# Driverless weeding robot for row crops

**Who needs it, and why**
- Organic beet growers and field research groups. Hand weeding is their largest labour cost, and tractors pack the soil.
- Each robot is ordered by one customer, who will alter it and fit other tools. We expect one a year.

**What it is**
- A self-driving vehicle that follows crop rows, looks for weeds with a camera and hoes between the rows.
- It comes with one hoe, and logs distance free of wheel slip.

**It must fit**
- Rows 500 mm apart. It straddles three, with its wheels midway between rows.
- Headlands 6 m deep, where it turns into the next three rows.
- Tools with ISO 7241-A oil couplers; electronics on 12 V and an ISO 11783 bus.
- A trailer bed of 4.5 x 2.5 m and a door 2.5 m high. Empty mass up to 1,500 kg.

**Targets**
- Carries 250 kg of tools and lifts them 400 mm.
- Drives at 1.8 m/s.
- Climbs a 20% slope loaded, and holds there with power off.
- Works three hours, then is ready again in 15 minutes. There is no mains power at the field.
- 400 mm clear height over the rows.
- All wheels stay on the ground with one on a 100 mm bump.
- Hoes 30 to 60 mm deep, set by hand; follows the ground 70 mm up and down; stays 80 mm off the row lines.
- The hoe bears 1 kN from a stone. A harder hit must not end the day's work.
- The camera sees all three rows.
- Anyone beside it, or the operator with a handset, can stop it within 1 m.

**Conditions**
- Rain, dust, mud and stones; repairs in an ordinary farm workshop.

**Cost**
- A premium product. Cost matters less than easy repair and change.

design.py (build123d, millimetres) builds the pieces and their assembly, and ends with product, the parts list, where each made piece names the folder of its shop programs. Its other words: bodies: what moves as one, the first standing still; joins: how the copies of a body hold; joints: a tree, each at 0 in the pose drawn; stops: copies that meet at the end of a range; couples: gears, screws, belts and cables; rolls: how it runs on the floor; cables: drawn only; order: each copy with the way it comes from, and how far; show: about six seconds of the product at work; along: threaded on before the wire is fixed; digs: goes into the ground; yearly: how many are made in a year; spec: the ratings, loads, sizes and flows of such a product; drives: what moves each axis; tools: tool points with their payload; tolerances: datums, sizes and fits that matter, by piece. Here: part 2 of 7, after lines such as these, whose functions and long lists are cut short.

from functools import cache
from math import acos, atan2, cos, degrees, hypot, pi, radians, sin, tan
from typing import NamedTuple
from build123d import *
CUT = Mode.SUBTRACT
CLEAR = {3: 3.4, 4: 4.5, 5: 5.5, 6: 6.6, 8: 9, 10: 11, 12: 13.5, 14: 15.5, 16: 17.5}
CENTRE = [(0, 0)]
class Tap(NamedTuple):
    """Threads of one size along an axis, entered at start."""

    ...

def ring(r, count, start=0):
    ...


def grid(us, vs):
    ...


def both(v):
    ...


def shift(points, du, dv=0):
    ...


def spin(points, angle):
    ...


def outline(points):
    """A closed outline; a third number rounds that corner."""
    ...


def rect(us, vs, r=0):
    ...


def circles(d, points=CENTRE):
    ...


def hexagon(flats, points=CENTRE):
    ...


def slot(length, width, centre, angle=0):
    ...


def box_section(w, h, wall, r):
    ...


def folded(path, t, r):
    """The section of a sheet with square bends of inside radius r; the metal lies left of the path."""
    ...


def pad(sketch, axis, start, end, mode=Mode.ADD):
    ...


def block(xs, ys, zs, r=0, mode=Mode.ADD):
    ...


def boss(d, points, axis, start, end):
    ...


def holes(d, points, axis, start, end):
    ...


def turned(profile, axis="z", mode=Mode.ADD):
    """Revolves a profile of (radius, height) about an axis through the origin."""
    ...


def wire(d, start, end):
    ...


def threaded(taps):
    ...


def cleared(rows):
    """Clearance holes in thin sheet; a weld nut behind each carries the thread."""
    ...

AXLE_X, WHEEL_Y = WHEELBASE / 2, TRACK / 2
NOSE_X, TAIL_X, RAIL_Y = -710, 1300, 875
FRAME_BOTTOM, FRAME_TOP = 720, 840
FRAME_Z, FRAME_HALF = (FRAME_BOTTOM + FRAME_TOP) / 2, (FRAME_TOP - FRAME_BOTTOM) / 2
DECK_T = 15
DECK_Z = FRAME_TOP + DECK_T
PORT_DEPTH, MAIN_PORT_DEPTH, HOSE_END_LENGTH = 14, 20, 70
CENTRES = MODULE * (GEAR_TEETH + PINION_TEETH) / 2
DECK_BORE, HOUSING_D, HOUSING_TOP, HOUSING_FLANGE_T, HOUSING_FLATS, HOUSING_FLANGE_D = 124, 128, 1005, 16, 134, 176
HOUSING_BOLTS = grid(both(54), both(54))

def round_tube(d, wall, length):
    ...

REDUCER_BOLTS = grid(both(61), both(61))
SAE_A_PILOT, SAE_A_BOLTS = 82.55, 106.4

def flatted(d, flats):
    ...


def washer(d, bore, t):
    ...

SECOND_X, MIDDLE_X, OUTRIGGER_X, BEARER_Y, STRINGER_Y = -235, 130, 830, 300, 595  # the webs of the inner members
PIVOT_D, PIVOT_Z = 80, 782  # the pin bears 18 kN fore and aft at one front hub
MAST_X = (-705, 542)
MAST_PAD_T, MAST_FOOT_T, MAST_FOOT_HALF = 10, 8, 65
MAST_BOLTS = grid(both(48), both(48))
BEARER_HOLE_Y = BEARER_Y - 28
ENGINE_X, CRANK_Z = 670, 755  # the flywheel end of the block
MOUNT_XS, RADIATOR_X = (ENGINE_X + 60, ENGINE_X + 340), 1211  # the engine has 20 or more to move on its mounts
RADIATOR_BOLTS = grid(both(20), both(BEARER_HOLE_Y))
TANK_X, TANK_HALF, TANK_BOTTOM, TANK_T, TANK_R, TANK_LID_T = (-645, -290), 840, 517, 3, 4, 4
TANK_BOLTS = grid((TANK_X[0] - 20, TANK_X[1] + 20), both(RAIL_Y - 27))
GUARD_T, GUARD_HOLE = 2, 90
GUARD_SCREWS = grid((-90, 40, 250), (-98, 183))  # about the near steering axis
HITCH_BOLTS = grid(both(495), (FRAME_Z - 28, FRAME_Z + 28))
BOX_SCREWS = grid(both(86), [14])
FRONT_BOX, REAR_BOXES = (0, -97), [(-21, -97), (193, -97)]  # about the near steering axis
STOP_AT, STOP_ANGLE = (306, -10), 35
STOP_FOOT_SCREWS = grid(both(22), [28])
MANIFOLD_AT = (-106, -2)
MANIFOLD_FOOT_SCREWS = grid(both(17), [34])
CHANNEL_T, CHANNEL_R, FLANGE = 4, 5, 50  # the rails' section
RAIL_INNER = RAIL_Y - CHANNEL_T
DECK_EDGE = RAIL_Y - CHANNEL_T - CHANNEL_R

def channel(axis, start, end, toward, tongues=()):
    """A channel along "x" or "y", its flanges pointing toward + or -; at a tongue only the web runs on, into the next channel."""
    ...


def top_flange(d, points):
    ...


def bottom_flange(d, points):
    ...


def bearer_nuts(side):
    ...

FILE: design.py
def bearer(side):
    with BuildPart() as part:
        channel("x", MIDDLE_X, TAIL_X - CHANNEL_T, -side, [TAIL_X - CHANNEL_T])
        holes(CLEAR[10], grid(MOUNT_XS, [side * (BEARER_HOLE_Y - BEARER_Y)]), "z", 0, FRAME_HALF)
        cleared(bearer_nuts(side))
    return part.part


def make_near_bearer():
    return bearer(-1)


def make_far_bearer():
    return bearer(1)


def make_outrigger():
    with BuildPart() as part:
        channel("y", BEARER_Y - RAIL_INNER, 0, -1, [BEARER_Y - RAIL_INNER])
    return part.part


STRINGER_NUTS = [flange(6, [(AXLE_X + x, STRINGER_Y - WHEEL_Y + y) for x, y in GUARD_SCREWS if y > 0]) for flange in (top_flange, bottom_flange)]  # alike above and below: one piece serves both sides


def make_stringer():
    with BuildPart() as part:
        channel("x", OUTRIGGER_X, TAIL_X - CHANNEL_T, 1, [TAIL_X - CHANNEL_T])
        cleared(STRINGER_NUTS)
    return part.part


def deck_taps(drive, boxes):
    return [Tap(10, HOUSING_BOLTS + shift(REDUCER_BOLTS, *drive), "z", DECK_T / 2, -DECK_T / 2), Tap(5, [p for at in boxes for p in shift(BOX_SCREWS, *at)], "z", DECK_T / 2, -DECK_T / 2)]


CORNER_DECK_TAPS = deck_taps((CENTRES, 0), REAR_BOXES) + [Tap(6, shift(spin(STOP_FOOT_SCREWS, STOP_ANGLE), *STOP_AT) + shift(MANIFOLD_FOOT_SCREWS, *MANIFOLD_AT), "z", DECK_T / 2, -DECK_T / 2)]
CORNER_DECK = (-142, 340), (WHEEL_Y - DECK_EDGE, 196)


def make_corner_deck():
    """About the near steering axis; turned over, it is the far one."""
    with BuildPart() as part:
        block(*CORNER_DECK, both(DECK_T / 2), 8)
        holes(DECK_BORE, [(0, 0), (CENTRES, 0)], "z", *both(DECK_T / 2))
        threaded(CORNER_DECK_TAPS)
    return part.part


def guard(side):
    """It is parted at the spindle, so that either part comes off with the leg in place."""
    with BuildPart() as part:
        block(sorted((0.5 * side, CORNER_DECK[0][side > 0])), CORNER_DECK[1], both(GUARD_T / 2), 8)
        holes(GUARD_HOLE, CENTRE, "z", *both(GUARD_T / 2))
        holes(CLEAR[6], [p for p in GUARD_SCREWS if p[0] * side > 0], "z", *both(GUARD_T / 2))
    return part.part


def make_gear_guard():
    return guard(1)


def make_guard_end():
    return guard(-1)


TRAY_X, TRAY_INNER, TRAY_T = (95, 800), 600, 6
TRAY_Z = FRAME_TOP + TRAY_T
SECTION, VALVE_Y, MAIN_BANK_X, HITCH_BANK_X = 48, -745, 402, 205
BATTERY_AT, BATTERY_SIZE, BATTERY_BOLTS = (600, 735), (278, 175, 190), grid([0], both(100))  # size L3
RELAY_AT, RELAY_SCREWS = (340, 680), grid(both(76), [0])
RADIO_STOP_AT, RADIO_STOP_SCREWS = (192, 680), grid(both(48), [0])
HITCH_BOX_AT = (250, 820)
BATTERY_TRAY_TAPS = [Tap(8, shift(BATTERY_BOLTS, *BATTERY_AT), "z", TRAY_T, 0), Tap(5, shift(RELAY_SCREWS, *RELAY_AT) + shift(RADIO_STOP_SCREWS, *RADIO_STOP_AT) + shift(spin(BOX_SCREWS, 180), *HITCH_BOX_AT), "z", TRAY_T, 0)]


def bank_bolts(sections):
    return grid((-SECTION, SECTION * (sections - 0.5) + 8), both(30))


VALVE_BOLTS = shift(bank_bolts(8), MAIN_BANK_X, VALVE_Y) + shift(bank_bolts(2), HITCH_BANK_X, VALVE_Y)


def make_valve_tray():
    with BuildPart() as part:
        block(TRAY_X, (-DECK_EDGE, -TRAY_INNER), (0, TRAY_T), 8)
        holes(CLEAR[8], VALVE_BOLTS, "z", 0, TRAY_T)
    return part.part


def make_battery_tray():
    with BuildPart() as part:
        block(TRAY_X, (TRAY_INNER, DECK_EDGE), (0, TRAY_T), 8)
        threaded(BATTERY_TRAY_TAPS)
    return part.part


MAST_PAD_TAPS = [Tap(8, MAST_BOLTS, "z", MAST_PAD_T, 0)]


def make_mast_pad():
    with BuildPart() as part:
        block(both(MAST_FOOT_HALF + 3), both(MAST_FOOT_HALF + 3), (0, MAST_PAD_T), 10)
        threaded(MAST_PAD_TAPS)
    return part.part


MAST_SADDLE_X, MAST_SADDLE_HALF, MAST_SADDLE_T = MAST_X[0] + 57, 25, 10


def make_mast_saddle():
    """About the pivot's axis. It stands on the pin under the pad's rear edge, and keeps the mast's moment out of the nose member's web."""
    with BuildPart() as part:
        pad(rect(both(MAST_SADDLE_HALF), (0, FRAME_TOP - PIVOT_Z)), "x", *both(MAST_SADDLE_T / 2))
        holes(PIVOT_D + 0.3, CENTRE, "x", *both(MAST_SADDLE_T / 2))
    return part.part


# ---------------------------------------------------------------- rocking axle, about the middle of its pivot

BEAM_HALF, BEAM_BOTTOM, BEAM_T, BEAM_R, BEAM_CAP_T = 125, 715, 5, 6, 5
BEAM_END, BEAM_DECK_END = RAIL_Y - BEAM_CAP_T, 470
BEAM = Pos(-AXLE_X, 0, PIVOT_Z)
ROCK, ROCK_STOP_Y, ROCK_STOP_T = 5, 300, 15
PIVOT_TUBE_D, PIVOT_TUBE_HALF, BUSH_D, BUSH_LENGTH, BUSH_FLANGE, END_PLAY = 100, 145, 88, 55, 5, 0.5
PIVOT_TUBE_WALL, BUSH_SEAT, BUSH_BORE, THRUST_D = 8, BUSH_LENGTH + 2, PIVOT_D + 0.3, 98
BUSH_BOND = 0.15  # the bushes are bonded into the welded tube, and set in line on the pin
PIVOT_HALF = PIVOT_TUBE_HALF + BUSH_FLANGE + END_PLAY
PIVOT_CAP_T, PIVOT_PIN_LENGTH = 10, SECOND_X + 12 + AXLE_X + PIVOT_HALF
PIVOT_COLLAR_LENGTH = NOSE_X + AXLE_X - PIVOT_HALF
BEAM_CAP_SCREWS = grid((-100, 0, 100), [0])
AXLE_DECK_TAPS = deck_taps((0, CENTRES), [FRONT_BOX]) + [Tap(5, BEAM_CAP_SCREWS, "y", WHEEL_Y - BEAM_END, WHEEL_Y - BEAM_END + 13, blind=True)]


def make_axle_trough():
    top, bottom = FRAME_TOP - PIVOT_Z, BEAM_BOTTOM - PIVOT_Z
    with BuildPart() as part:
        pad(folded([(-BEAM_HALF, top), (-BEAM_HALF, bottom), (BEAM_HALF, bottom), (BEAM_HALF, top)], BEAM_T, BEAM_R), "y", *both(BEAM_END))
        holes(GUARD_HOLE, grid([0], both(WHEEL_Y)), "z", bottom, 0)
        holes(PIVOT_TUBE_D + 0.3, CENTRE, "x", *both(BEAM_HALF))
    return part.part


def make_axle_deck():
    """About the steering axis."""
    with BuildPart() as part:
        block(both(BEAM_HALF), (WHEEL_Y - BEAM_END, WHEEL_Y - BEAM_DECK_END), both(DECK_T / 2))
        holes(DECK_BORE, [(0, 0), (0, CENTRES)], "z", *both(DECK_T / 2))
        threaded(AXLE_DECK_TAPS)
    return part.part


def make_axle_lid():
    with BuildPart() as part:
        block(both(BEAM_HALF), both(BEAM_DECK_END), (0, BEAM_T))
        holes(24, CENTRE, "z", 0, BEAM_T)  # for the grease gun
    return part.part


def make_axle_cap():
    top, bottom, r = DECK_T / 2, BEAM_BOTTOM - DECK_Z + DECK_T / 2, BEAM_R + BEAM_T
    with BuildPart() as part:
        pad(outline([(-BEAM_HALF, bottom, r), (BEAM_HALF, bottom, r), (BEAM_HALF, top), (-BEAM_HALF, top)]), "y", -BEAM_CAP_T, 0)
        holes(CLEAR[5], BEAM_CAP_SCREWS, "y", -BEAM_CAP_T, 0)
    return part.part


PIVOT_TUBE_TAPS = [Tap(8, CENTRE, "x", -PIVOT_TUBE_D / 2, PIVOT_TUBE_WALL + 1 - PIVOT_TUBE_D / 2, fine=1)]
NIPPLE_TAPS = [Tap(8, CENTRE, "z", 0, -5, male=True, fine=1)]


def make_grease_nipple():
    with BuildPart() as part:
        threaded(NIPPLE_TAPS)
        pad(hexagon(9), "z", 0, 3)
        turned([(0, 3), (2.2, 3), (2.2, 6), (3.25, 7.5), (2, 10), (0, 10)])
    return part.part


def make_pivot_tube():
    seat = PIVOT_TUBE_HALF - BUSH_SEAT
    half = [(PIVOT_TUBE_D / 2 - PIVOT_TUBE_WALL, seat), (BUSH_D / 2, seat), (BUSH_D / 2, PIVOT_TUBE_HALF), (PIVOT_TUBE_D / 2, PIVOT_TUBE_HALF)]
    with BuildPart() as part:
        turned(half + [(r, -z) for r, z in half[::-1]])
        threaded(PIVOT_TUBE_TAPS)
    return part.part


BUSH_PROFILE = [(PIVOT_D / 2 + 1, BUSH_FLANGE), (BUSH_BORE / 2, BUSH_FLANGE - 1), (BUSH_BORE / 2, -BUSH_LENGTH), (BUSH_D / 2 - 0.5, -BUSH_LENGTH), ((BUSH_D - BUSH_BOND) / 2, 1.5 - BUSH_LENGTH),
                ((BUSH_D - BUSH_BOND) / 2, 0), (THRUST_D / 2, 0), (THRUST_D / 2, BUSH_FLANGE)]


def make_pivot_bush():
    with BuildPart() as part:
        turned(BUSH_PROFILE)
    return part.part


PIVOT_PIN_TAPS = [Tap(16, CENTRE, "z", 0, 34, blind=True)]


def make_pivot_pin():
    with BuildPart() as part:
        boss(PIVOT_D, CENTRE, "z", 0, PIVOT_PIN_LENGTH)
        threaded(PIVOT_PIN_TAPS)
    return part.part


PIVOT_COLLAR_D, PIVOT_COLLAR_WALL = 90, 4  # it takes the thrust, the pin all the bending


def make_pivot_collar():
    return round_tube(PIVOT_COLLAR_D, PIVOT_COLLAR_WALL, PIVOT_COLLAR_LENGTH)


def make_pivot_cap():
    return washer(THRUST_D, CLEAR[16], PIVOT_CAP_T)


def make_rock_stop():
    """Welded to the nose member; the beam comes down on its toe."""
    toe = (BEAM_BOTTOM - PIVOT_Z) / cos(radians(ROCK)) - (ROCK_STOP_Y + ROCK_STOP_T / 2) * tan(radians(ROCK))
    with BuildPart() as part:
        pad(outline([(0, 45), (-45, 45, 10), (-85, toe, 20), (-170, toe), (-170, toe - 25, 8), (-40, toe - 50, 20), (0, -45)]), "y", *both(ROCK_STOP_T / 2))
    return part.part


# ---------------------------------------------------------------- oil tank, about the middle of its rear wall's lower edge

TANK = Pos(TANK_X[1], 0, TANK_BOTTOM)
CUSHION_D, CUSHION_T, CUSHION_NECK, TANK_SLEEVE, TANK_WASHER_T = 36, 10, 20, (14, 1.5), 3  # the tank hangs in rubber, clear of the frame's twist
TANK_GAP = 0.9 * CUSHION_T  # the cushions are squeezed by a tenth
TANK_SLEEVE_LENGTH = 2 * TANK_GAP + TANK_LID_T
TANK_LENGTH, TANK_HEIGHT = TANK_X[1] - TANK_X[0], FRAME_BOTTOM - TANK_GAP - TANK_LID_T - TANK_BOTTOM
STUB_AT, STUB_D, STUB_WALL, STUB_REACH, CLIP_LENGTH = (-720, 90), 50, 3, 220, 44
PIPE_X, PIPE_LENGTH, SADDLE_Y = -130, 720, -140  # it draws from the middle, which stays under oil on a slope
MOUTH_Z, VORTEX_PLATE_D = 22, 160  # the pipe turns down to the floor, far under the level switch
BAFFLE_Y, BAFFLE_REACH = 230, 240  # returning oil goes round it, and sheds its air
DRAIN_AT, DRAIN_BOSS_D, DRAIN_BOSS_T = (-160, 0), 40, 15
DRAIN_BOSS_TAPS, DRAIN_PLUG_TAPS = [Tap(18, CENTRE, "z", -DRAIN_BOSS_T, 0)], [Tap(18, CENTRE, "z", 0, -12, male=True)]
STRIP_YS, STRIP_WIDTH, STRIP_T = (268, 362), 20, 3
HATCH_AT, HATCH_D, HATCH_HOLE, HATCH_T, GASKET_T = (-560, 100), 160, 110, 5, 2
HATCH_SCREWS, HATCH_X = ring(68, 6), 0.8 * GASKET_T  # the gasket is squeezed by a fifth
LEVEL_AT, LEVEL_SCREWS = (-425, 72), grid(both(34), [0])
SIGHT_AT, SIGHT_SCREWS = (300, 100), grid([0], both(63.5))
FILTER_AT, FILLER_AT, TANK_TOP_SCREWS = (-180, 380), (-90, 160), grid([0], both(56))
TANK_PAD_T = 15  # pads welded all round to the inside; the screw holes for hatch and switch are blind, so no oil passes them
HATCH_RING_TAPS, SWITCH_PAD_TAPS = ([Tap(6, screws, "x", 0, -9, blind=True)] for screws in (HATCH_SCREWS, LEVEL_SCREWS))
GAUGE_PAD_TAPS, BANJO_TAPS = [Tap(12, SIGHT_SCREWS, "x", 0, -TANK_PAD_T)], [Tap(12, CENTRE, "z", 0, -32, male=True)]
TANK_LID_NUTS = [Tap(6, shift(TANK_TOP_SCREWS, *FILTER_AT) + shift(TANK_TOP_SCREWS, *FILLER_AT), "z", TANK_LID_T, 0)]
LEVEL_HOLE = 24
LEAK_AT, LEAK_PIPE = (-110, 520), (28, 2, 140)  # the main pump's case drain passes the filter by, and ends below the level switch
LEAK_BOSS_TAPS = [Tap(22, CENTRE, "z", DRAIN_BOSS_T, 0)]


def make_tank_trough():
    with BuildPart() as part:
        pad(folded([(-TANK_LENGTH, TANK_HEIGHT), (-TANK_LENGTH, 0), (0, 0), (0, TANK_HEIGHT)], TANK_T, TANK_R), "y", *both(TANK_HALF - TANK_T))
        holes(STUB_D + 0.3, [STUB_AT], "x", -TANK_T, 0)
        holes(HATCH_HOLE, [HATCH_AT], "x", -TANK_T, 0)
        holes(LEVEL_HOLE, [LEVEL_AT], "x", -TANK_T, 0)
        holes(CLEAR[6], shift(HATCH_SCREWS, *HATCH_AT) + shift(LEVEL_SCREWS, *LEVEL_AT), "x", -TANK_T, 0)
        holes(CLEAR[12], shift(SIGHT_SCREWS, *SIGHT_AT), "x", -TANK_T, 0)
        holes(22, [DRAIN_AT], "z", 0, TANK_T)
    return part.part


def tank_pad(shape, taps):
    with BuildPart() as part:
        pad(shape, "x", -TANK_PAD_T, 0)
        threaded(taps)
    return part.part


def make_hatch_ring():
    return tank_pad(circles(HATCH_D) - circles(HATCH_HOLE), HATCH_RING_TAPS)


def make_switch_pad():
    return tank_pad(slot(92, 50, (0, 0)) - circles(LEVEL_HOLE), SWITCH_PAD_TAPS)


def make_gauge_pad():
    return tank_pad(slot(160, 34, (0, 0), 90), GAUGE_PAD_TAPS)


def make_tank_end():
    r = TANK_R + TANK_T
    with BuildPart() as part:
        pad(outline([(-TANK_LENGTH, 0, r), (0, 0, r), (0, TANK_HEIGHT), (-TANK_LENGTH, TANK_HEIGHT)]), "y", *both(TANK_T / 2))
    return part.part


def make_tank_lid():
    with BuildPart() as part:
        block((-TANK_LENGTH - 38, 38), both(DECK_EDGE), (0, TANK_LID_T), 8)
        holes(CUSHION_NECK + 0.3, shift(TANK_BOLTS, -TANK_X[1]), "z", 0, TANK_LID_T)
        holes(82, [FILTER_AT, FILLER_AT], "z", 0, TANK_LID_T)
        holes(LEAK_PIPE[0] - 2 * LEAK_PIPE[1], [LEAK_AT], "z", 0, TANK_LID_T)
        cleared(TANK_LID_NUTS)
    return part.part


def make_tank_cushion():
    """Its neck stands in the lid's hole."""
    bore = TANK_SLEEVE[0] / 2
    with BuildPart() as part:
        turned([(bore, -TANK_LID_T / 2), (CUSHION_NECK / 2, -TANK_LID_T / 2), (CUSHION_NECK / 2, 0), (CUSHION_D / 2, 0), (CUSHION_D / 2, CUSHION_T), (bore, CUSHION_T)])
    return part.part


def make_tank_sleeve():
    return round_tube(*TANK_SLEEVE, TANK_SLEEVE_LENGTH)


def make_tank_washer():
    return washer(CUSHION_D, CLEAR[10], TANK_WASHER_T)


def make_drain_boss():
    with BuildPart() as part:
        boss(DRAIN_BOSS_D, CENTRE, "z", -DRAIN_BOSS_T, 0)
        threaded(DRAIN_BOSS_TAPS)
    return part.part


def make_leak_oil_boss():
    with BuildPart() as part:
        boss(DRAIN_BOSS_D, CENTRE, "z", 0, DRAIN_BOSS_T)
        threaded(LEAK_BOSS_TAPS)
    return part.part


def make_leak_oil_pipe():
    return round_tube(*LEAK_PIPE)


def make_drain_plug():
    with BuildPart() as part:
        threaded(DRAIN_PLUG_TAPS)
        boss(23, CENTRE, "z", 0, 4)
        pad(hexagon(17), "z", 4, 12)
    return part.part


def make_tank_baffle():
    r = TANK_R + 4  # clears the trough's bend
    with BuildPart() as part:
        pad(outline([(-BAFFLE_REACH, TANK_T), (-TANK_T - r, TANK_T), (-TANK_T, TANK_T + r), (-TANK_T, TANK_HEIGHT - 15), (-BAFFLE_REACH, TANK_HEIGHT - 15, 20)]), "y", *both(TANK_T / 2))
    return part.part


def make_chafe_strip():
    with BuildPart() as part:
        pad(rect(both(STRIP_WIDTH / 2), (TANK_R + TANK_T, TANK_HEIGHT - 4)), "x", 0, STRIP_T)
    return part.part


def mitred_tube(length, both_ends=False):
    corner = [(-STUB_D, -STUB_D), (STUB_D, STUB_D), (STUB_D, -STUB_D)]
    with BuildPart() as part:
        pad(circles(STUB_D) - circles(STUB_D - 2 * STUB_WALL), "z", -STUB_D, length + STUB_D * both_ends)
        pad(outline(corner), "y", *both(STUB_D), CUT)
        if both_ends:
            pad(outline([(y, length - z) for y, z in corner]), "x", *both(STUB_D), CUT)
    return part.part


def make_suction_stub():
    return mitred_tube(STUB_REACH - PIPE_X)


def make_suction_pipe():
    return mitred_tube(PIPE_LENGTH, both_ends=True)


FOOT_LENGTH = STUB_AT[1] - MOUTH_Z


def make_suction_foot():
    return mitred_tube(FOOT_LENGTH)


def make_vortex_plate():
    return washer(VORTEX_PLATE_D, STUB_D + 0.3, TANK_T)


def make_pipe_saddle():
    """About the pipe's axis."""
    with BuildPart() as part:
        pad(rect(both(40), (TANK_T - STUB_AT[1], -10)), "y", *both(TANK_T / 2))
        holes(STUB_D, CENTRE, "y", *both(TANK_T / 2))
    return part.part


def make_suction_clamp():
    with BuildPart() as part:
        turned([(STUB_D / 2, 0), (33, 0), (33, 6), (35, 6), (35, 18), (33, 18), (33, 26), (35, 26), (35, 38), (33, 38), (33, CLIP_LENGTH), (STUB_D / 2, CLIP_LENGTH)])
        boss(12, [(0, 12)], "x", 34, 48)
        boss(12, [(0, 32)], "x", -48, -34)
    return part.part


def hatch(t, opening):
    with BuildPart() as part:
        boss(HATCH_D, CENTRE, "x", 0, t)
        holes(CLEAR[6], HATCH_SCREWS, "x", 0, t)
        if opening:
            holes(opening, CENTRE, "x", 0, t)
    return part.part


def make_tank_hatch():
    return hatch(HATCH_T, 0)


def make_hatch_gasket():
    return hatch(GASKET_T, HATCH_HOLE)


def make_level_switch():
    with BuildPart() as part:
        pad(slot(86, 40, (0, 0)), "x", 0, 6)
        turned([(0, -70), (11, -70), (11, 0), (20, 0), (20, 20), (26, 20), (26, 70, 8), (0, 70)], "x")
        holes(CLEAR[6], LEVEL_SCREWS, "x", 0, 6)
    return part.part


def make_sight_gauge():
    with BuildPart() as part:
        pad(slot(160, 34, (0, 0), 90), "x", 0, 16)
        pad(slot(90, 14, (0, 0), 90), "x", 13, 16, CUT)
        holes(12.5, SIGHT_SCREWS, "x", 0, 16)
    return part.part


def make_banjo_bolt():
    with BuildPart() as part:
        threaded(BANJO_TAPS)
        pad(hexagon(17), "z", 0, 6)
        holes(5, CENTRE, "z", BANJO_TAPS[0].end, -5)
        holes(3, [(0, -8)], "x", -6, 6)
    return part.part


DRAIN_NIPPLES, DRAIN_NIPPLE_Z = grid([62], range(-21, 22, 14)), 60
FILTER_INLETS, FILTER_TOP = grid(both(22), [0]), 75
FILTER_TAPS = [Tap(18, FILTER_INLETS[:1], "z", FILTER_TOP, FILTER_TOP - PORT_DEPTH), Tap(27, FILTER_INLETS[1:], "z", FILTER_TOP, FILTER_TOP - MAIN_PORT_DEPTH)]


def tank_top_flange():
    pad(slot(130, 96, (0, 0), 90), "z", 0, 8)
    holes(CLEAR[6], TANK_TOP_SCREWS, "z", 0, 8)


def make_return_filter():
    with BuildPart() as part:
        tank_top_flange()
        turned([(0, -160), (40, -160, 12), (40, 0), (45, 0), (45, FILTER_TOP, 4), (0, FILTER_TOP)])
        block((30, 72), both(34), (0, 35), 4)
        boss(10, DRAIN_NIPPLES, "z", 35, DRAIN_NIPPLE_Z)
        threaded(FILTER_TAPS)
    return part.part


def make_filler_breather():
    with BuildPart() as part:
        tank_top_flange()
        turned([(0, -90), (25, -90), (25, 25), (40, 25), (40, 60, 12), (0, 60)])
    return part.part


# ---------------------------------------------------------------- engine and pumps, about the crankshaft at the flywheel end of the block

ENGINE = Pos(ENGINE_X, 0, CRANK_Z)
BLOCK_HALF, BACK_PLATE, FLYWHEEL, PUMP_FACE, PUMP_END = 130, -14, -50, -90, -280
BELL_BOLTS, BELL_FLANGE, COUPLING_BOLTS, COUPLING_T = ring(156, 6), 12, ring(80, 4, 45), 8
SAE_B_PILOT, PUMP_BOLTS, PUMP_FLANGE = 101.6, grid(both(73), [0]), 18  # SAE B two-bolt flange
GEAR_PUMP_BOLTS, GEAR_PUMP_FLANGE = grid([0], both(SAE_A_BOLTS / 2)), 12
MOUNT_HEIGHT, ENGINE_FOOT_T, ENGINE_FOOT_R = 40, 8, 15
ENGINE_FOOT_Z = FRAME_TOP + MOUNT_HEIGHT
ENGINE_FOOT_BOLTS = grid(both(22), [58])
ENGINE_FEET = [Pos(x, s * BLOCK_HALF, ENGINE_FOOT_Z) * Rot(0, 0, 90 - 90 * s) for x in MOUNT_XS for s in (-1, 1)]
EXHAUST_AT, EXHAUST_Z, EXHAUST_BOLTS = (448, 30), 430, grid([0], both(58))
AIR_CLEANER_AT, AIR_CLEANER_Z, AIR_CLEANER_BOLTS, AIR_CLEANER_HALF = (145, 0), 390, grid(both(60), both(52)), 125
SHIELD_AT, SHIELD_T, SHIELD_FOOT, SHIELD_HALF, SHIELD_HEIGHT, SHIELD_SCREWS = (370, 0, 412), 2, 30, 70, 130, grid([-19], both(30))  # keeps the exhaust's heat off the air cleaner
ENGINE_TAPS = [Tap(10, BELL_BOLTS, "x", BACK_PLATE, 0), Tap(8, shift(EXHAUST_BOLTS, *EXHAUST_AT), "z", EXHAUST_Z, EXHAUST_Z - 14), Tap(6, shift(AIR_CLEANER_BOLTS, *AIR_CLEANER_AT), "z", AIR_CLEANER_Z, AIR_CLEANER_Z - 14),
               Tap(6, shift(SHIELD_SCREWS, *SHIELD_AT[:2]), "z", SHIELD_AT[2], SHIELD_AT[2] - 14),
               *[Tap(10, shift(ENGINE_FOOT_BOLTS, x - ENGINE_X, ENGINE_FOOT_Z - CRANK_Z), "y", s * BLOCK_HALF, s * (BLOCK_HALF - 22)) for x in MOUNT_XS for s in (-1, 1)]]
FLYWHEEL_TAPS = [Tap(8, COUPLING_BOLTS, "x", FLYWHEEL, FLYWHEEL + 18)]
BELL_TAPS = [Tap(12, PUMP_BOLTS, "x", PUMP_FACE, PUMP_FACE + 18)]
PUMP_PORT, PUMP_TOP, PUMP_INLET = (-245, 0), 75, (-230, -105, -110)
INLET_BORE, INLET_SCREWS, INLET_HEIGHT = 38, grid(both(69.9 / 2), both(35.7 / 2)), 64  # SAE 1 1/2 inch four-bolt flange
PUMP_SENSE, PUMP_DRAIN = (-220, 80, 88), (-200, 0)  # the tip of the sensing nipple; the case drain's port, at the top so that the case stays full
PUMP_TAPS = [Tap(10, GEAR_PUMP_BOLTS, "x", PUMP_END, PUMP_END + 20), Tap(27, [PUMP_PORT], "z", PUMP_TOP, PUMP_TOP - MAIN_PORT_DEPTH), Tap(22, [PUMP_DRAIN], "z", PUMP_TOP, PUMP_TOP - PORT_DEPTH),
             Tap(12, shift(INLET_SCREWS, PUMP_INLET[0]), "z", -PUMP_TOP, 22 - PUMP_TOP)]
GEAR_PUMP_PORT, GEAR_PUMP_HALF = (-340, 0), 42
GEAR_PUMP_TAPS = [Tap(18, [GEAR_PUMP_PORT], "z", GEAR_PUMP_HALF, GEAR_PUMP_HALF - PORT_DEPTH), Tap(27, [GEAR_PUMP_PORT], "z", -GEAR_PUMP_HALF, MAIN_PORT_DEPTH - GEAR_PUMP_HALF)]
FAN_AXIS, INTAKE = [(0, 170)], (310, 0, 420)
COWL_D, COWL_END, RADIATOR_HALF = 304, 485, 35
FAN_SEAL_D, FAN_SEAL_WIDTH, FAN_SEAL_T = 324, 24, 30  # it closes the gap between cowl and core, and lies beside the turbocharger
COOLANT_SPIGOTS = [((340, -65, 352), (370, -95, 352)), ((360, -150, 90), (385, -150, 65))]  # root and tip; they slant, so that each hose has a bend that gives

RUN_SOLENOID = (85, -175, 225)  # the fuel is on only while it has current


def make_engine():
    with BuildPart() as part:
        pad(outline([(-BLOCK_HALF, -80, 20), (BLOCK_HALF, -80, 20), (BLOCK_HALF, 230, 10), (105, 230), (105, 330, 10), (-105, 330, 10), (-105, 230), (-BLOCK_HALF, 230, 10)]), "x", 0, 400)  # block and head
        pad(rect(both(110), (-170, -70), 25), "x", 25, 385)  # sump
        block((20, 380), both(70), (330, AIR_CLEANER_Z), 25)  # rocker cover
        boss(340, CENTRE, "x", BACK_PLATE, 0)
        pad(rect(both(120), (-70, 220), 60), "x", 400, 425)  # gear case
        boss(120, CENTRE, "x", 425, 445)
        boss(COWL_D, FAN_AXIS, "x", 440, COWL_END)  # fan cowl and guard
        holes(COWL_D - 8, FAN_AXIS, "x", 443, COWL_END)
        for d in range(110, 290, 24):
            pad(circles(d, FAN_AXIS) - circles(d - 16, FAN_AXIS) - rect(both(4), (0, 340)), "x", 440, 443, CUT)
        boss(70, FAN_AXIS, "x", 425, 460)
        for k in range(6):
            pad(outline(shift(spin([(25, -12), (138, -40, 12), (138, 30, 12), (25, 12)], 60 * k), *FAN_AXIS[0])), "x", 446, 460)
        boss(115, [(180, 280)], "x", 270, 420)  # alternator
        block((300, 380), (100, 150), (240, 300))
        boss(85, [(170, 20)], "x", 0, 190)  # starter
        block((130, 270), (-195, -BLOCK_HALF), (120, 250), 10)  # injection pump
        boss(30, [RUN_SOLENOID[1:]], "x", RUN_SOLENOID[0], 130)
        boss(76, [(250, 20)], "y", -215, -BLOCK_HALF)  # oil filter
        boss(56, [(-125, 290)], "x", 30, 370)  # inlet manifold
        boss(56, [(125, 300)], "x", 30, 260)  # exhaust manifold
        boss(90, [(EXHAUST_AT[1], 372)], "x", 370, 475)  # turbocharger
        block((340, 375), (-168, -BLOCK_HALF), (72, 108), 8)  # water inlet
        for root, tip in COOLANT_SPIGOTS:
            wire(30, root, tip)
        boss(44, [INTAKE[:2]], "z", 380, INTAKE[2])
        block((INTAKE[0], SHIELD_AT[0] + 5), both(42), (AIR_CLEANER_Z, SHIELD_AT[2]), 8)  # duct to the compressor
        pad(slot(140, 60, EXHAUST_AT, 90), "z", 400, EXHAUST_Z)
        turned([(0, BACK_PLATE), (25.03, BACK_PLATE), (25.03, 29.9), (46, 29.9), (46, 370.1), (25.03, 370.1), (25.03, 400), (0, 400)], "x", CUT)
        threaded(ENGINE_TAPS)
    return part.part


def make_crankshaft():
    with BuildPart() as part:
        turned([(0, FLYWHEEL), (130, FLYWHEEL), (130, -17), (25, -17), (25, 30), (45, 30), (45, 370), (25, 370), (25, 398), (0, 398)], "x")
        threaded(FLYWHEEL_TAPS)
    return part.part


def make_bell_housing():
    with BuildPart() as part:
        turned([(136, BACK_PLATE), (170, BACK_PLATE), (170, BACK_PLATE - BELL_FLANGE), (143, BACK_PLATE - BELL_FLANGE), (143, -70), (115, PUMP_FACE), (SAE_B_PILOT / 2 + 0.03, PUMP_FACE),
                (SAE_B_PILOT / 2 + 0.03, PUMP_FACE + 18), (120, PUMP_FACE + 18), (136, -62)], "x")
        holes(CLEAR[10], BELL_BOLTS, "x", BACK_PLATE - BELL_FLANGE, BACK_PLATE)
        threaded(BELL_TAPS)
    return part.part


def make_pump_coupling():
    with BuildPart() as part:
        turned([(0, FLYWHEEL), (98, FLYWHEEL), (98, FLYWHEEL - COUPLING_T), (32, FLYWHEEL - COUPLING_T), (32, -79), (0, -79)], "x")
        pad(flatted(22, 18), "x", -79, FLYWHEEL, CUT)
        holes(CLEAR[8], COUPLING_BOLTS, "x", FLYWHEEL - COUPLING_T, FLYWHEEL)
    return part.part


def make_main_pump():
    with BuildPart() as part:
        boss(SAE_B_PILOT, CENTRE, "x", PUMP_FACE, PUMP_FACE + 9)
        pad(slot(176, 116, (0, 0)), "x", PUMP_FACE - PUMP_FLANGE, PUMP_FACE)
        pad(rect(both(58), both(PUMP_TOP), 28), "x", PUMP_END, PUMP_FACE - PUMP_FLANGE)
        block((-270, -170), (58, 100), (20, 70), 6)  # load-sensing regulator
        block((-270, -170), (45, 92), (-60, -20), 6)  # torque limiter
        boss(10, [PUMP_SENSE[:2]], "z", 60, PUMP_SENSE[2])
        holes(INLET_BORE, [(PUMP_INLET[0], 0)], "z", -PUMP_TOP, MAIN_PORT_DEPTH - PUMP_TOP)
        holes(CLEAR[12], PUMP_BOLTS, "x", PUMP_FACE - PUMP_FLANGE, PUMP_FACE)
        turned([(0, PUMP_FACE + 9), (15.03, PUMP_FACE + 9), (15.03, -129.9), (41, -129.9), (41, -220.1), (15.03, -220.1), (15.03, PUMP_END + 8), (SAE_A_PILOT / 2 + 0.03, PUMP_END + 8), (SAE_A_PILOT / 2 + 0.03, PUMP_END), (0, PUMP_END)], "x", CUT)
        threaded(PUMP_TAPS)
    return part.part


def make_suction_elbow():
    """About the middle of its flange."""
    axis = [(0, PUMP_INLET[2] + PUMP_TOP)]
    with BuildPart() as part:
        block(both(47), both(30), (-INLET_HEIGHT, 0), 6)
        boss(STUB_D, axis, "y", PUMP_INLET[1], 0)
        holes(INLET_BORE + 2, axis, "y", PUMP_INLET[1], 22)
        holes(INLET_BORE, CENTRE, "z", axis[0][1], 0)
        holes(CLEAR[12], INLET_SCREWS, "z", -INLET_HEIGHT, 0)
    return part.part


def make_main_pump_shaft():
    with BuildPart() as part:
        turned([(0, -80), (15, -80), (15, -130), (40, -130), (40, -220), (15, -220), (15, -270), (0, -270)], "x")
        pad(flatted(21.96, 17.96), "x", -80, FLYWHEEL - 2)
        pad(flatted(16, 13), "x", -270, -245, CUT)
    return part.part


def make_gear_pump():
    with BuildPart() as part:
        boss(SAE_A_PILOT, CENTRE, "x", PUMP_END, PUMP_END + 6)
        pad(slot(130, 92, (0, 0), 90), "x", PUMP_END - GEAR_PUMP_FLANGE, PUMP_END)
        pad(rect(both(GEAR_PUMP_HALF), both(GEAR_PUMP_HALF), 18), "x", PUMP_END - 95, PUMP_END - GEAR_PUMP_FLANGE)
        holes(CLEAR[10], GEAR_PUMP_BOLTS, "x", PUMP_END - GEAR_PUMP_FLANGE, PUMP_END)
        turned([(0, PUMP_END + 6), (9.03, PUMP_END + 6), (9.03, -319.9), (21, -319.9), (21, -350.1), (0, -350.1)], "x", CUT)
        threaded(GEAR_PUMP_TAPS)
    return part.part


def make_gear_pump_shaft():
    with BuildPart() as part:
        turned([(0, -271), (9, -271), (9, -320), (20, -320), (20, -350), (0, -350)], "x")
        pad(flatted(15.96, 12.96), "x", -271, -247)
    return part.part


ENGINE_FOOT_REACH = BEARER_HOLE_Y - BLOCK_HALF


def make_engine_foot():
    with BuildPart() as part:
        pad(folded([(0, 80), (0, 0), (ENGINE_FOOT_REACH + 26, 0)], ENGINE_FOOT_T, ENGINE_FOOT_R), "x", *both(42))
        holes(CLEAR[10], ENGINE_FOOT_BOLTS, "y", 0, ENGINE_FOOT_T)
        holes(CLEAR[10], [(0, ENGINE_FOOT_REACH)], "z", 0, ENGINE_FOOT_T)
    return part.part


MOUNT_TAPS = [Tap(10, CENTRE, "z", 0, -20, male=True), Tap(10, CENTRE, "z", MOUNT_HEIGHT, MOUNT_HEIGHT + 24, male=True)]


def make_engine_mount():
    with BuildPart() as part:
        boss(50, CENTRE, "z", 0, MOUNT_HEIGHT)
        threaded(MOUNT_TAPS)
    return part.part


def make_silencer():
    with BuildPart() as part:
        pad(slot(140, 60, (0, 0), 90), "z", 0, 8)
        turned([(0, 8), (21, 8), (21, 100), (50, 125, 15), (50, 520, 30), (21, 590), (21, 620), (0, 620)])
        with BuildLine(Plane.YZ):
            JernArc((0, 620), (0, 1), 40, -60)
        with BuildSketch(Plane.XY.offset(620)):
            Circle(21)
            Circle(19, mode=CUT)
        sweep()
        holes(CLEAR[8], EXHAUST_BOLTS, "z", 0, 8)
    return part.part


def make_air_cleaner():
    x, z = INTAKE[0] - AIR_CLEANER_AT[0], INTAKE[2] - AIR_CLEANER_Z
    with BuildPart() as part:
        with BuildLine(Plane.XZ):  # elbow to the turbocharger
            FilletPolyline((AIR_CLEANER_HALF, 62), (x, 62), (x, z), radius=26)
        with BuildSketch(Plane.YZ.offset(AIR_CLEANER_HALF)):
            with Locations((0, 62)):
                Circle(20)
        sweep()
        block(both(75), both(62), (0, 5), 8)
        block(both(70), both(25), (5, 30))
        boss(84, [(0, 62)], "x", *both(AIR_CLEANER_HALF))
        boss(92, [(0, 62)], "x", -AIR_CLEANER_HALF, 40 - AIR_CLEANER_HALF)
        holes(CLEAR[6], AIR_CLEANER_BOLTS, "z", 0, 5)
    return part.part


def make_heat_shield():
    with BuildPart() as part:
        pad(folded([(-SHIELD_FOOT, 0), (0, 0), (0, SHIELD_HEIGHT)], SHIELD_T, 3), "y", *both(SHIELD_HALF))
        holes(CLEAR[6], SHIELD_SCREWS, "z", 0, SHIELD_T)
    return part.part


COOLER_NIPPLES, COOLER_TIP = grid(both(200), [-85]), -60


def make_radiator():
    with BuildPart() as part:
        block(both(RADIATOR_HALF), both(225), (-110, 300), 8)
        block(both(RADIATOR_HALF), both(BEARER_Y - 10), (0, 5))
        for z in range(-70, 250, 20):  # the core's fins
            block((RADIATOR_HALF - 6, RADIATOR_HALF), both(205), (z, z + 10), mode=CUT)
        boss(44, [(0, -120)], "z", 300, 322)
        boss(16, COOLER_NIPPLES, "x", COOLER_TIP, -RADIATOR_HALF)
        holes(CLEAR[8], RADIATOR_BOLTS, "z", 0, 5)
    return part.part


def make_fan_seal():
    return washer(FAN_SEAL_D, FAN_SEAL_D - 2 * FAN_SEAL_WIDTH, FAN_SEAL_T)


# ---------------------------------------------------------------- valves, about the first section's foot

VALVE_TOP, VALVE_HALF, PORT_Y = 114, 48, 22


def valve_ports(sections):
    """The inlet's two ports, then each section's."""
    return grid([SECTION * k for k in range(-1, sections)], both(PORT_Y))


def bank_taps(sections, inlet, depth):
    ports = valve_ports(sections)
    return [Tap(inlet, ports[:2], "z", VALVE_TOP, VALVE_TOP - depth), Tap(18, ports[2:], "z", VALVE_TOP, VALVE_TOP - PORT_DEPTH), Tap(8, bank_bolts(sections), "z", 0, 16)]


MAIN_BANK_TAPS, HITCH_BANK_TAPS = bank_taps(8, 27, MAIN_PORT_DEPTH), bank_taps(2, 18, PORT_DEPTH)

BANK_SENSE = (-SECTION, VALVE_HALF + 18, 60)  # the tip of the load-sensing nipple


def actuator_screws(sections, mode):
    places = grid(range(0, SECTION * sections, SECTION), (28, 80))
    pad(circles(5, places), "y", VALVE_HALF - 4, VALVE_HALF, mode)
    pad(circles(9, places), "y", VALVE_HALF - 12, VALVE_HALF - 4, mode)


def make_valve_bank(sections, taps):
    last = SECTION * (sections - 0.5)
    with BuildPart() as part:
        block((-1.5 * SECTION, -SECTION / 2), (-70, VALVE_HALF), (0, VALVE_TOP), 5)  # inlet section
        boss(26, grid([-SECTION], (35, 80)), "y", -88, -70)
        boss(10, [BANK_SENSE[::2]], "y", VALVE_HALF, BANK_SENSE[1])
        block((last, last + 24), (-70, VALVE_HALF), (0, VALVE_TOP), 4)  # end plate
        block((-SECTION / 2, last), both(VALVE_HALF - 3), (12, VALVE_TOP - 4))
        for x in range(0, SECTION * sections, SECTION):
            block((x - 23, x + 23), both(VALVE_HALF), (8, VALVE_TOP), 3)
            pad(outline(shift([(-20, 22), (0, 10), (20, 22), (20, 88), (0, 102), (-20, 88)], x)), "y", -74, -VALVE_HALF)  # spool cover
            pad(rect((x - 17, x + 1), (20, 90), 6), "y", -86, -74)
            holes(7, grid([x - 8], (32, 55, 78)), "y", -86, -82)
        actuator_screws(sections, CUT)
        threaded(taps)
    return part.part


ACTUATOR_BACK, ACTUATOR_TOP = 150, 100


def make_valve_actuators(sections):
    with BuildPart() as part:
        block((-22, SECTION * (sections - 1) + 22), (VALVE_HALF, VALVE_HALF + 8), (16, 92))
        for x in range(0, SECTION * sections, SECTION):
            block((x - 22, x + 22), (VALVE_HALF + 8, ACTUATOR_BACK), (12, ACTUATOR_TOP), 5)
            block((x - 14, x + 14), (112, 142), (ACTUATOR_TOP, ACTUATOR_TOP + 28), 4)  # plug
        actuator_screws(sections, Mode.ADD)
    return part.part


MANIFOLD_T, MANIFOLD_SCREWS, MANIFOLD_Z, MANIFOLD_PORT = 8, grid([-20], (225, 275)), (205, 295), (-42, -20)
MANIFOLD_TAPS = [Tap(18, [MANIFOLD_PORT], "z", MANIFOLD_Z[0], MANIFOLD_Z[0] + PORT_DEPTH), Tap(18, [MANIFOLD_PORT], "z", MANIFOLD_Z[1], MANIFOLD_Z[1] - PORT_DEPTH), Tap(6, MANIFOLD_SCREWS, "y", 0, -14)]


def make_manifold_bracket():
    with BuildPart() as part:
        pad(folded([(0, 300), (0, 0), (50, 0)], MANIFOLD_T, 15), "x", *both(32))
        pad(outline([(14, 300), (32, 282), (32, 300)]), "y", 0, MANIFOLD_T, CUT)
        holes(CLEAR[6], MANIFOLD_FOOT_SCREWS, "z", 0, MANIFOLD_T)
        holes(CLEAR[6], MANIFOLD_SCREWS, "y", 0, MANIFOLD_T)
    return part.part


def make_check_valve():
    with BuildPart() as part:
        block((-60, -10), (-40, 0), MANIFOLD_Z, 3)
        pad(hexagon(30, [(-36, 255)]), "y", -52, -40)
        boss(14, [(-36, 255)], "y", -70, -52)
        threaded(MANIFOLD_TAPS)
    return part.part


# ---------------------------------------------------------------- hitch mast

# Hollow sections: width, height, wall, corner radius
TIE, LOW_TIE, TOOLBAR, LOWER_BAR, DROP_TUBE = (40, 60, 3, 6), (40, 40, 3, 6), (100, 100, 4, 8), (80, 80, 4, 8), (60, 60, 4, 8)
FOOT_T, FOOT_Y, FOOT_Z = 10, (405, 530), (690, 1040)
UPRIGHT_X, UPRIGHT_Y, UPRIGHT_Z, UPRIGHT_WIDTH, UPRIGHT_FLANGE, UPRIGHT_T = TAIL_X + FOOT_T, 450, (510, 1520), 70, 45, 5
SHELF_Z, SHELF_T = FOOT_Z[1] + TIE[1], 15
CYLINDER_X = 1335
TRUNNION_D, TRUNNION_Z, TRUNNION_HALF, TRUNNION_BLOCK = 25, 22, 32, (84, 20, 44)  # the barrel swings on it, so the slides guide the carriage, not the rod
TRUNNION_Y, TRUNNION_SCREWS = TRUNNION_HALF + 0.25 + TRUNNION_BLOCK[1] / 2, grid(both(29), [0])
CYLINDER_BOLTS = [p for y in both(TRUNNION_Y) for p in shift(TRUNNION_SCREWS, 0, y)]
BAND_ZS, BAND_T, BAND_REACH, BAND_SIDE = (611, 1422), 10, 14, 8
UPRIGHT_NIPPLES = [(-20, 680), (13, 892), (-20, 971), (-20, 1114)]  # they grease the slides
CYLINDER_Z = SHELF_Z + SHELF_T
CYLINDER_BORE, ROD_D, PISTON_LENGTH, BARREL_FLOOR = 40, 25, 25, 20
LIFT = (-480, 20)  # the stroke
EYE_Z, EYE_HALF = 1010, 13
PISTON_Z = BARREL_FLOOR - LIFT[0]
BARREL_ROOF = PISTON_Z + PISTON_LENGTH + LIFT[1]
CYLINDER_PORTS, CYLINDER_PAD = grid([0], (242, 274)), -58
FUEL_AT, FUEL_SHELF_T, FUEL_SCREWS = (1175, -450), 5, grid(both(35), both(48))
PANEL_AT, PANEL_ARM_Z, PANEL_ARM_T = (1320, -720, 1452), (12, 52), 10
PANEL_SCREWS = grid((40, 80), [sum(PANEL_ARM_Z) / 2])


def tube(section, axis, start, end):
    pad(box_section(*section), axis, start, end)


UPRIGHT_TAPS = [Tap(8, shift(UPRIGHT_NIPPLES, 0, -UPRIGHT_Z[0]), "y", 0, UPRIGHT_T, fine=1)]


def make_upright():
    half = UPRIGHT_WIDTH / 2
    with BuildPart() as part:
        pad(folded([(-half, UPRIGHT_FLANGE), (-half, 0), (half, 0), (half, UPRIGHT_FLANGE)], UPRIGHT_T, 5), "z", 0, UPRIGHT_Z[1] - UPRIGHT_Z[0])
        threaded(UPRIGHT_TAPS)
    return part.part


def make_upright_band():
    """It keeps the upright's flanges from spreading."""
    inner, outer, tip = UPRIGHT_WIDTH / 2 + 0.15, UPRIGHT_WIDTH / 2 + BAND_SIDE, UPRIGHT_FLANGE - 3
    side = [(outer, -BAND_REACH, 10), (outer, tip), (inner, tip), (inner, 0, 9)]
    with BuildPart() as part:
        pad(outline(side + [(-x, *rest) for x, *rest in side[::-1]]), "z", 0, BAND_T)
    return part.part


HITCH_BOLT_Y = abs(HITCH_BOLTS[0][0])
COUPLER_AT, COUPLER_PLACES, COUPLER_PLATE_T, COUPLER_TAIL = (1235, 465), grid([0], both(30)), 10, -55  # the auxiliary couplers point up, ahead of all that the lift sweeps
TOOL_SOCKET_AT, TOOL_SOCKET_D, TOOL_SOCKET_FLANGE, TOOL_SOCKET_TAIL, TOOL_SOCKET_SCREWS = (0, -100), 46, 5, -45, grid(both(27), both(27))  # on the coupler plate
COUPLER_PLATE_TAPS = [Tap(18, COUPLER_PLACES, "z", COUPLER_PLATE_T, 0), Tap(5, shift(TOOL_SOCKET_SCREWS, *TOOL_SOCKET_AT), "z", COUPLER_PLATE_T, 0)]
COUPLER_TAPS = [Tap(18, CENTRE, "z", 0, -12, male=True)]


def make_hitch_foot():
    """About the middle of its bolts."""
    with BuildPart() as part:
        pad(rect([y - HITCH_BOLT_Y for y in FOOT_Y], [z - FRAME_Z for z in FOOT_Z], 5), "x", *both(FOOT_T / 2))
        holes(CLEAR[12], shift(HITCH_BOLTS[2:], -HITCH_BOLT_Y, -FRAME_Z), "x", *both(FOOT_T / 2))
    return part.part


def make_coupler_plate():
    """Welded on the upper tie."""
    with BuildPart() as part:
        block((-40, TAIL_X - COUPLER_AT[0]), (TOOL_SOCKET_AT[1] - 40, 55), (0, COUPLER_PLATE_T), 8)
        holes(TOOL_SOCKET_D + 1, [TOOL_SOCKET_AT], "z", 0, COUPLER_PLATE_T)
        threaded(COUPLER_PLATE_TAPS)
    return part.part


def make_quick_coupler():
    with BuildPart() as part:
        threaded(COUPLER_TAPS)
        boss(15, CENTRE, "z", COUPLER_TAIL, -12)
        pad(hexagon(24), "z", 0, 12)
        turned([(0, 12), (11, 12), (11, 22), (14, 22), (14, 52, 2), (0, 52)])
    return part.part


def make_tool_socket():
    with BuildPart() as part:
        block(both(34), both(34), (0, TOOL_SOCKET_FLANGE), 6)
        boss(TOOL_SOCKET_D, CENTRE, "z", TOOL_SOCKET_TAIL, 0)
        boss(56, CENTRE, "z", TOOL_SOCKET_FLANGE, 45)
        boss(60, CENTRE, "z", 45, 52)  # cap
        holes(CLEAR[5], TOOL_SOCKET_SCREWS, "z", 0, TOOL_SOCKET_FLANGE)
    return part.part


def make_upper_tie():
    with BuildPart() as part:
        tube(TIE, "y", *both(FOOT_Y[1]))
    return part.part


def make_lower_tie():
    with BuildPart() as part:
        tube(LOW_TIE, "y", *both(UPRIGHT_Y))
    return part.part


SHELF_TAPS = [Tap(10, CYLINDER_BOLTS, "z", SHELF_T, 0)]


def make_cylinder_shelf():
    with BuildPart() as part:
        block((UPRIGHT_X - TIE[0] - CYLINDER_X, 49), both(72), (0, SHELF_T), 6)
        holes(56, CENTRE, "z", 0, SHELF_T)
        threaded(SHELF_TAPS)
    return part.part


def make_trunnion_block():
    length, t, height = TRUNNION_BLOCK
    with BuildPart() as part:
        pad(rect(both(length / 2), (0, height), 3), "y", *both(t / 2))
        holes(TRUNNION_D, [(0, TRUNNION_Z)], "y", *both(t / 2))
        holes(CLEAR[10], TRUNNION_SCREWS, "z", 0, height)
    return part.part


def make_shelf_gusset():
    with BuildPart() as part:
        pad(outline([(0, 0), (0, -54), (10, -54), (66, -10), (66, 0)]), "y", *both(4))
    return part.part


CYLINDER_TAPS = [Tap(18, CYLINDER_PORTS, "x", CYLINDER_PAD, CYLINDER_PAD + PORT_DEPTH)]


def make_cylinder_barrel():
    with BuildPart() as part:
        turned([(0, -SHELF_T), (25, -SHELF_T), (25, BARREL_ROOF + 8, 3), (0, BARREL_ROOF + 8)])
        block(both(TRUNNION_HALF), both(TRUNNION_HALF), (4, 2 * TRUNNION_Z - 4), 6)
        boss(TRUNNION_D - 0.06, [(0, TRUNNION_Z)], "y", *both(TRUNNION_Y + TRUNNION_BLOCK[1] / 2))
        block((CYLINDER_PAD, -22), both(18), (226, 290), 3)  # load-holding valve
        boss(58, CENTRE, "z", 250, 270)
        boss(10, [(-32, 0)], "z", 28, BARREL_ROOF - 4)  # feed pipe
        boss(12, grid([0], (32, BARREL_ROOF - 8)), "x", -38, -22)
        turned([(0, -SHELF_T), (ROD_D / 2 + 0.03, -SHELF_T), (ROD_D / 2 + 0.03, BARREL_FLOOR), (CYLINDER_BORE / 2, BARREL_FLOOR), (CYLINDER_BORE / 2, BARREL_ROOF), (0, BARREL_ROOF)], mode=CUT)
        threaded(CYLINDER_TAPS)
    return part.part


def make_cylinder_rod():
    eye = EYE_Z - CYLINDER_Z
    with BuildPart() as part:
        boss(ROD_D, CENTRE, "z", eye + 14, PISTON_Z)
        boss(CYLINDER_BORE - 0.06, CENTRE, "z", PISTON_Z, PISTON_Z + PISTON_LENGTH)
        boss(40, [(0, eye)], "y", *both(EYE_HALF))
        holes(16.1, [(0, eye)], "y", *both(EYE_HALF))
    return part.part


def make_fuel_shelf():
    with BuildPart() as part:
        block((-70, 123), both(130), (0, FUEL_SHELF_T), 12)
        holes(CLEAR[8], FUEL_SCREWS, "z", 0, FUEL_SHELF_T)
    return part.part


def make_fuel_gusset():
    """About the top of the hitch foot's front face."""
    gap = 1.5  # round the upper tie
    tie_x = FOOT_T - TIE[0] - gap
    with BuildPart() as part:
        pad(outline([(0, -gap), (tie_x, -gap), (tie_x, TIE[1]), (-170, TIE[1]), (-170, 45), (-40, -40, 40), (-40, -185), (0, -185)]), "y", *both(3))
    return part.part


FUEL_TAPS = [Tap(8, FUEL_SCREWS, "z", 0, 14)]
FUEL_HALF, FUEL_R, FUEL_OUTLET_ANGLE = 123, 68, 32  # the outlet lies low in the rounded edge, just clear of the shelf
FUEL_OUTLET = (FUEL_R * (1 - sin(radians(FUEL_OUTLET_ANGLE))) - FUEL_HALF, 60, FUEL_SHELF_T + FUEL_R * (1 - cos(radians(FUEL_OUTLET_ANGLE))))
FUEL_RETURN = (-FUEL_HALF, 85, 100)


def make_fuel_tank():
    with BuildPart() as part:
        block(both(FUEL_HALF), both(188), (0, 212))
        fillet(part.edges(), FUEL_R)
        block(both(126), both(191), (104, 108), 71)  # parting seam
        boss(62, [(-10, 100)], "z", 205, 236)  # cap
        threaded(FUEL_TAPS)
    return part.part


def make_panel_arm():
    """About the panel's front right edge."""
    root, (low, high) = -UPRIGHT_Y - PANEL_AT[1], PANEL_ARM_Z
    with BuildPart() as part:
        pad(outline([(20, low, 8), (root, low), (root, high), (20, high, 8)]), "x", 0, PANEL_ARM_T)
        holes(CLEAR[6], PANEL_SCREWS, "x", 0, PANEL_ARM_T)
    return part.part


PANEL_TAPS = [Tap(6, PANEL_SCREWS, "x", 0, -12)]
PANEL_X, PANEL_DIALS, PANEL_LAMPS = -73, grid(both(28), [30]), grid((-40, -17), (-18, -42))


def dial_back(places, mode):
    """The case passes through the panel's face, and a ring clamps it from behind"""
    pad(circles(40, places), "y", 8, 11, mode)
    pad(circles(48, places), "y", 11, 15, mode)


def lamp_back(places, mode):
    """It snaps in behind the panel's face"""
    for x, z in places:
        pad(rect((x - 7, x + 7), (z - 8, z + 8)), "y", 8, 11, mode)
        pad(rect((x - 9, x + 9), (z - 8, z + 8)), "y", 11, 14, mode)


def make_engine_panel():
    with BuildPart() as part:
        pad(rect((2 * PANEL_X, 0), both(80), 28), "y", 0, 115)
        fillet(part.faces().sort_by(Axis.Y)[0].edges(), 8)
        pad(rect((PANEL_X - 60, PANEL_X + 60), both(62), 14), "y", 0, 8, CUT)
        boss(52, shift(PANEL_DIALS, PANEL_X), "y", 2, 8)
        holes(44, shift(PANEL_DIALS, PANEL_X), "y", 2, 8)
        dial_back(shift(PANEL_DIALS, PANEL_X), CUT)
        lamp_back(shift(PANEL_LAMPS, PANEL_X), CUT)
        pad(rect((PANEL_X - 55, PANEL_X - 2), (-57, -3), 4) - rect((PANEL_X - 52, PANEL_X - 5), (-54, -6), 2), "y", 3, 8)  # bezel round the lamps
        pad(rect((2 * PANEL_X, 0), both(80), 28) - rect((2 * PANEL_X + 1, -1), both(79), 27), "y", 22, 24, CUT)  # seam of the front cover
        boss(40, [(PANEL_X + 28, -30)], "y", 0, 8)  # key switch
        pad(slot(36, 6, (PANEL_X + 28, -30), 50), "y", -16, 0)
        boss(26, [(PANEL_X + 15, 50)], "z", -100, -78)  # conduit gland
        threaded(PANEL_TAPS)
    return part.part


def make_panel_dial():
    with BuildPart() as part:
        boss(44, CENTRE, "y", 4, 8)
        dial_back(CENTRE, Mode.ADD)
    return part.part


def make_panel_lamp():
    with BuildPart() as part:
        pad(rect(both(9.5), both(10), 2), "y", 3, 8)
        lamp_back(CENTRE, Mode.ADD)
    return part.part


# ---------------------------------------------------------------- carriage and tool bars

SIDE_Y, SIDE_T = 388, 10  # the side plates' inner faces
SLIDE_X, SLIDE_ZS, SLIDE_PLAY, SLIDE_HEIGHT = UPRIGHT_X + UPRIGHT_WIDTH / 2, (1025, 1465), 1, 60
SLIDE_DEPTH = UPRIGHT_Y - UPRIGHT_T - SLIDE_PLAY - SIDE_Y - SIDE_T
SLIDE_SCREWS = grid([0], both(16))
SLIDE_TAPS = [Tap(10, SLIDE_SCREWS, "y", 0, 18, blind=True)]
TOOLBAR_X, TOOLBAR_Z, TOOLBAR_HALF, BAR_CAP_T = 1478, 1270, 870, 4
CARRIAGE_FACE = TOOLBAR_X - TOOLBAR[0] / 2
CROSS_TUBE_Z, LUG_T, FORK_HALF = 1115, 12, EYE_HALF + 2  # the eye floats sideways between the lugs
ROD_BOLT_SHOULDER = 55  # ISO 7379 16 x 55
ROD_BOLT_TAPS = [Tap(12, CENTRE, "z", -ROD_BOLT_SHOULDER, -ROD_BOLT_SHOULDER - 18, male=True)]
LOWER_BAR_X, LOWER_BAR_Z, LOWER_BAR_Y = TOOLBAR_X, 1010, (-380, 1300)
DROP_YS, BAR_CLAMP_T, CLAMP_BOLTS = (-130, 690), 15, grid(both(60), both(45))
DROP_Z = LOWER_BAR_Z + LOWER_BAR[1] / 2
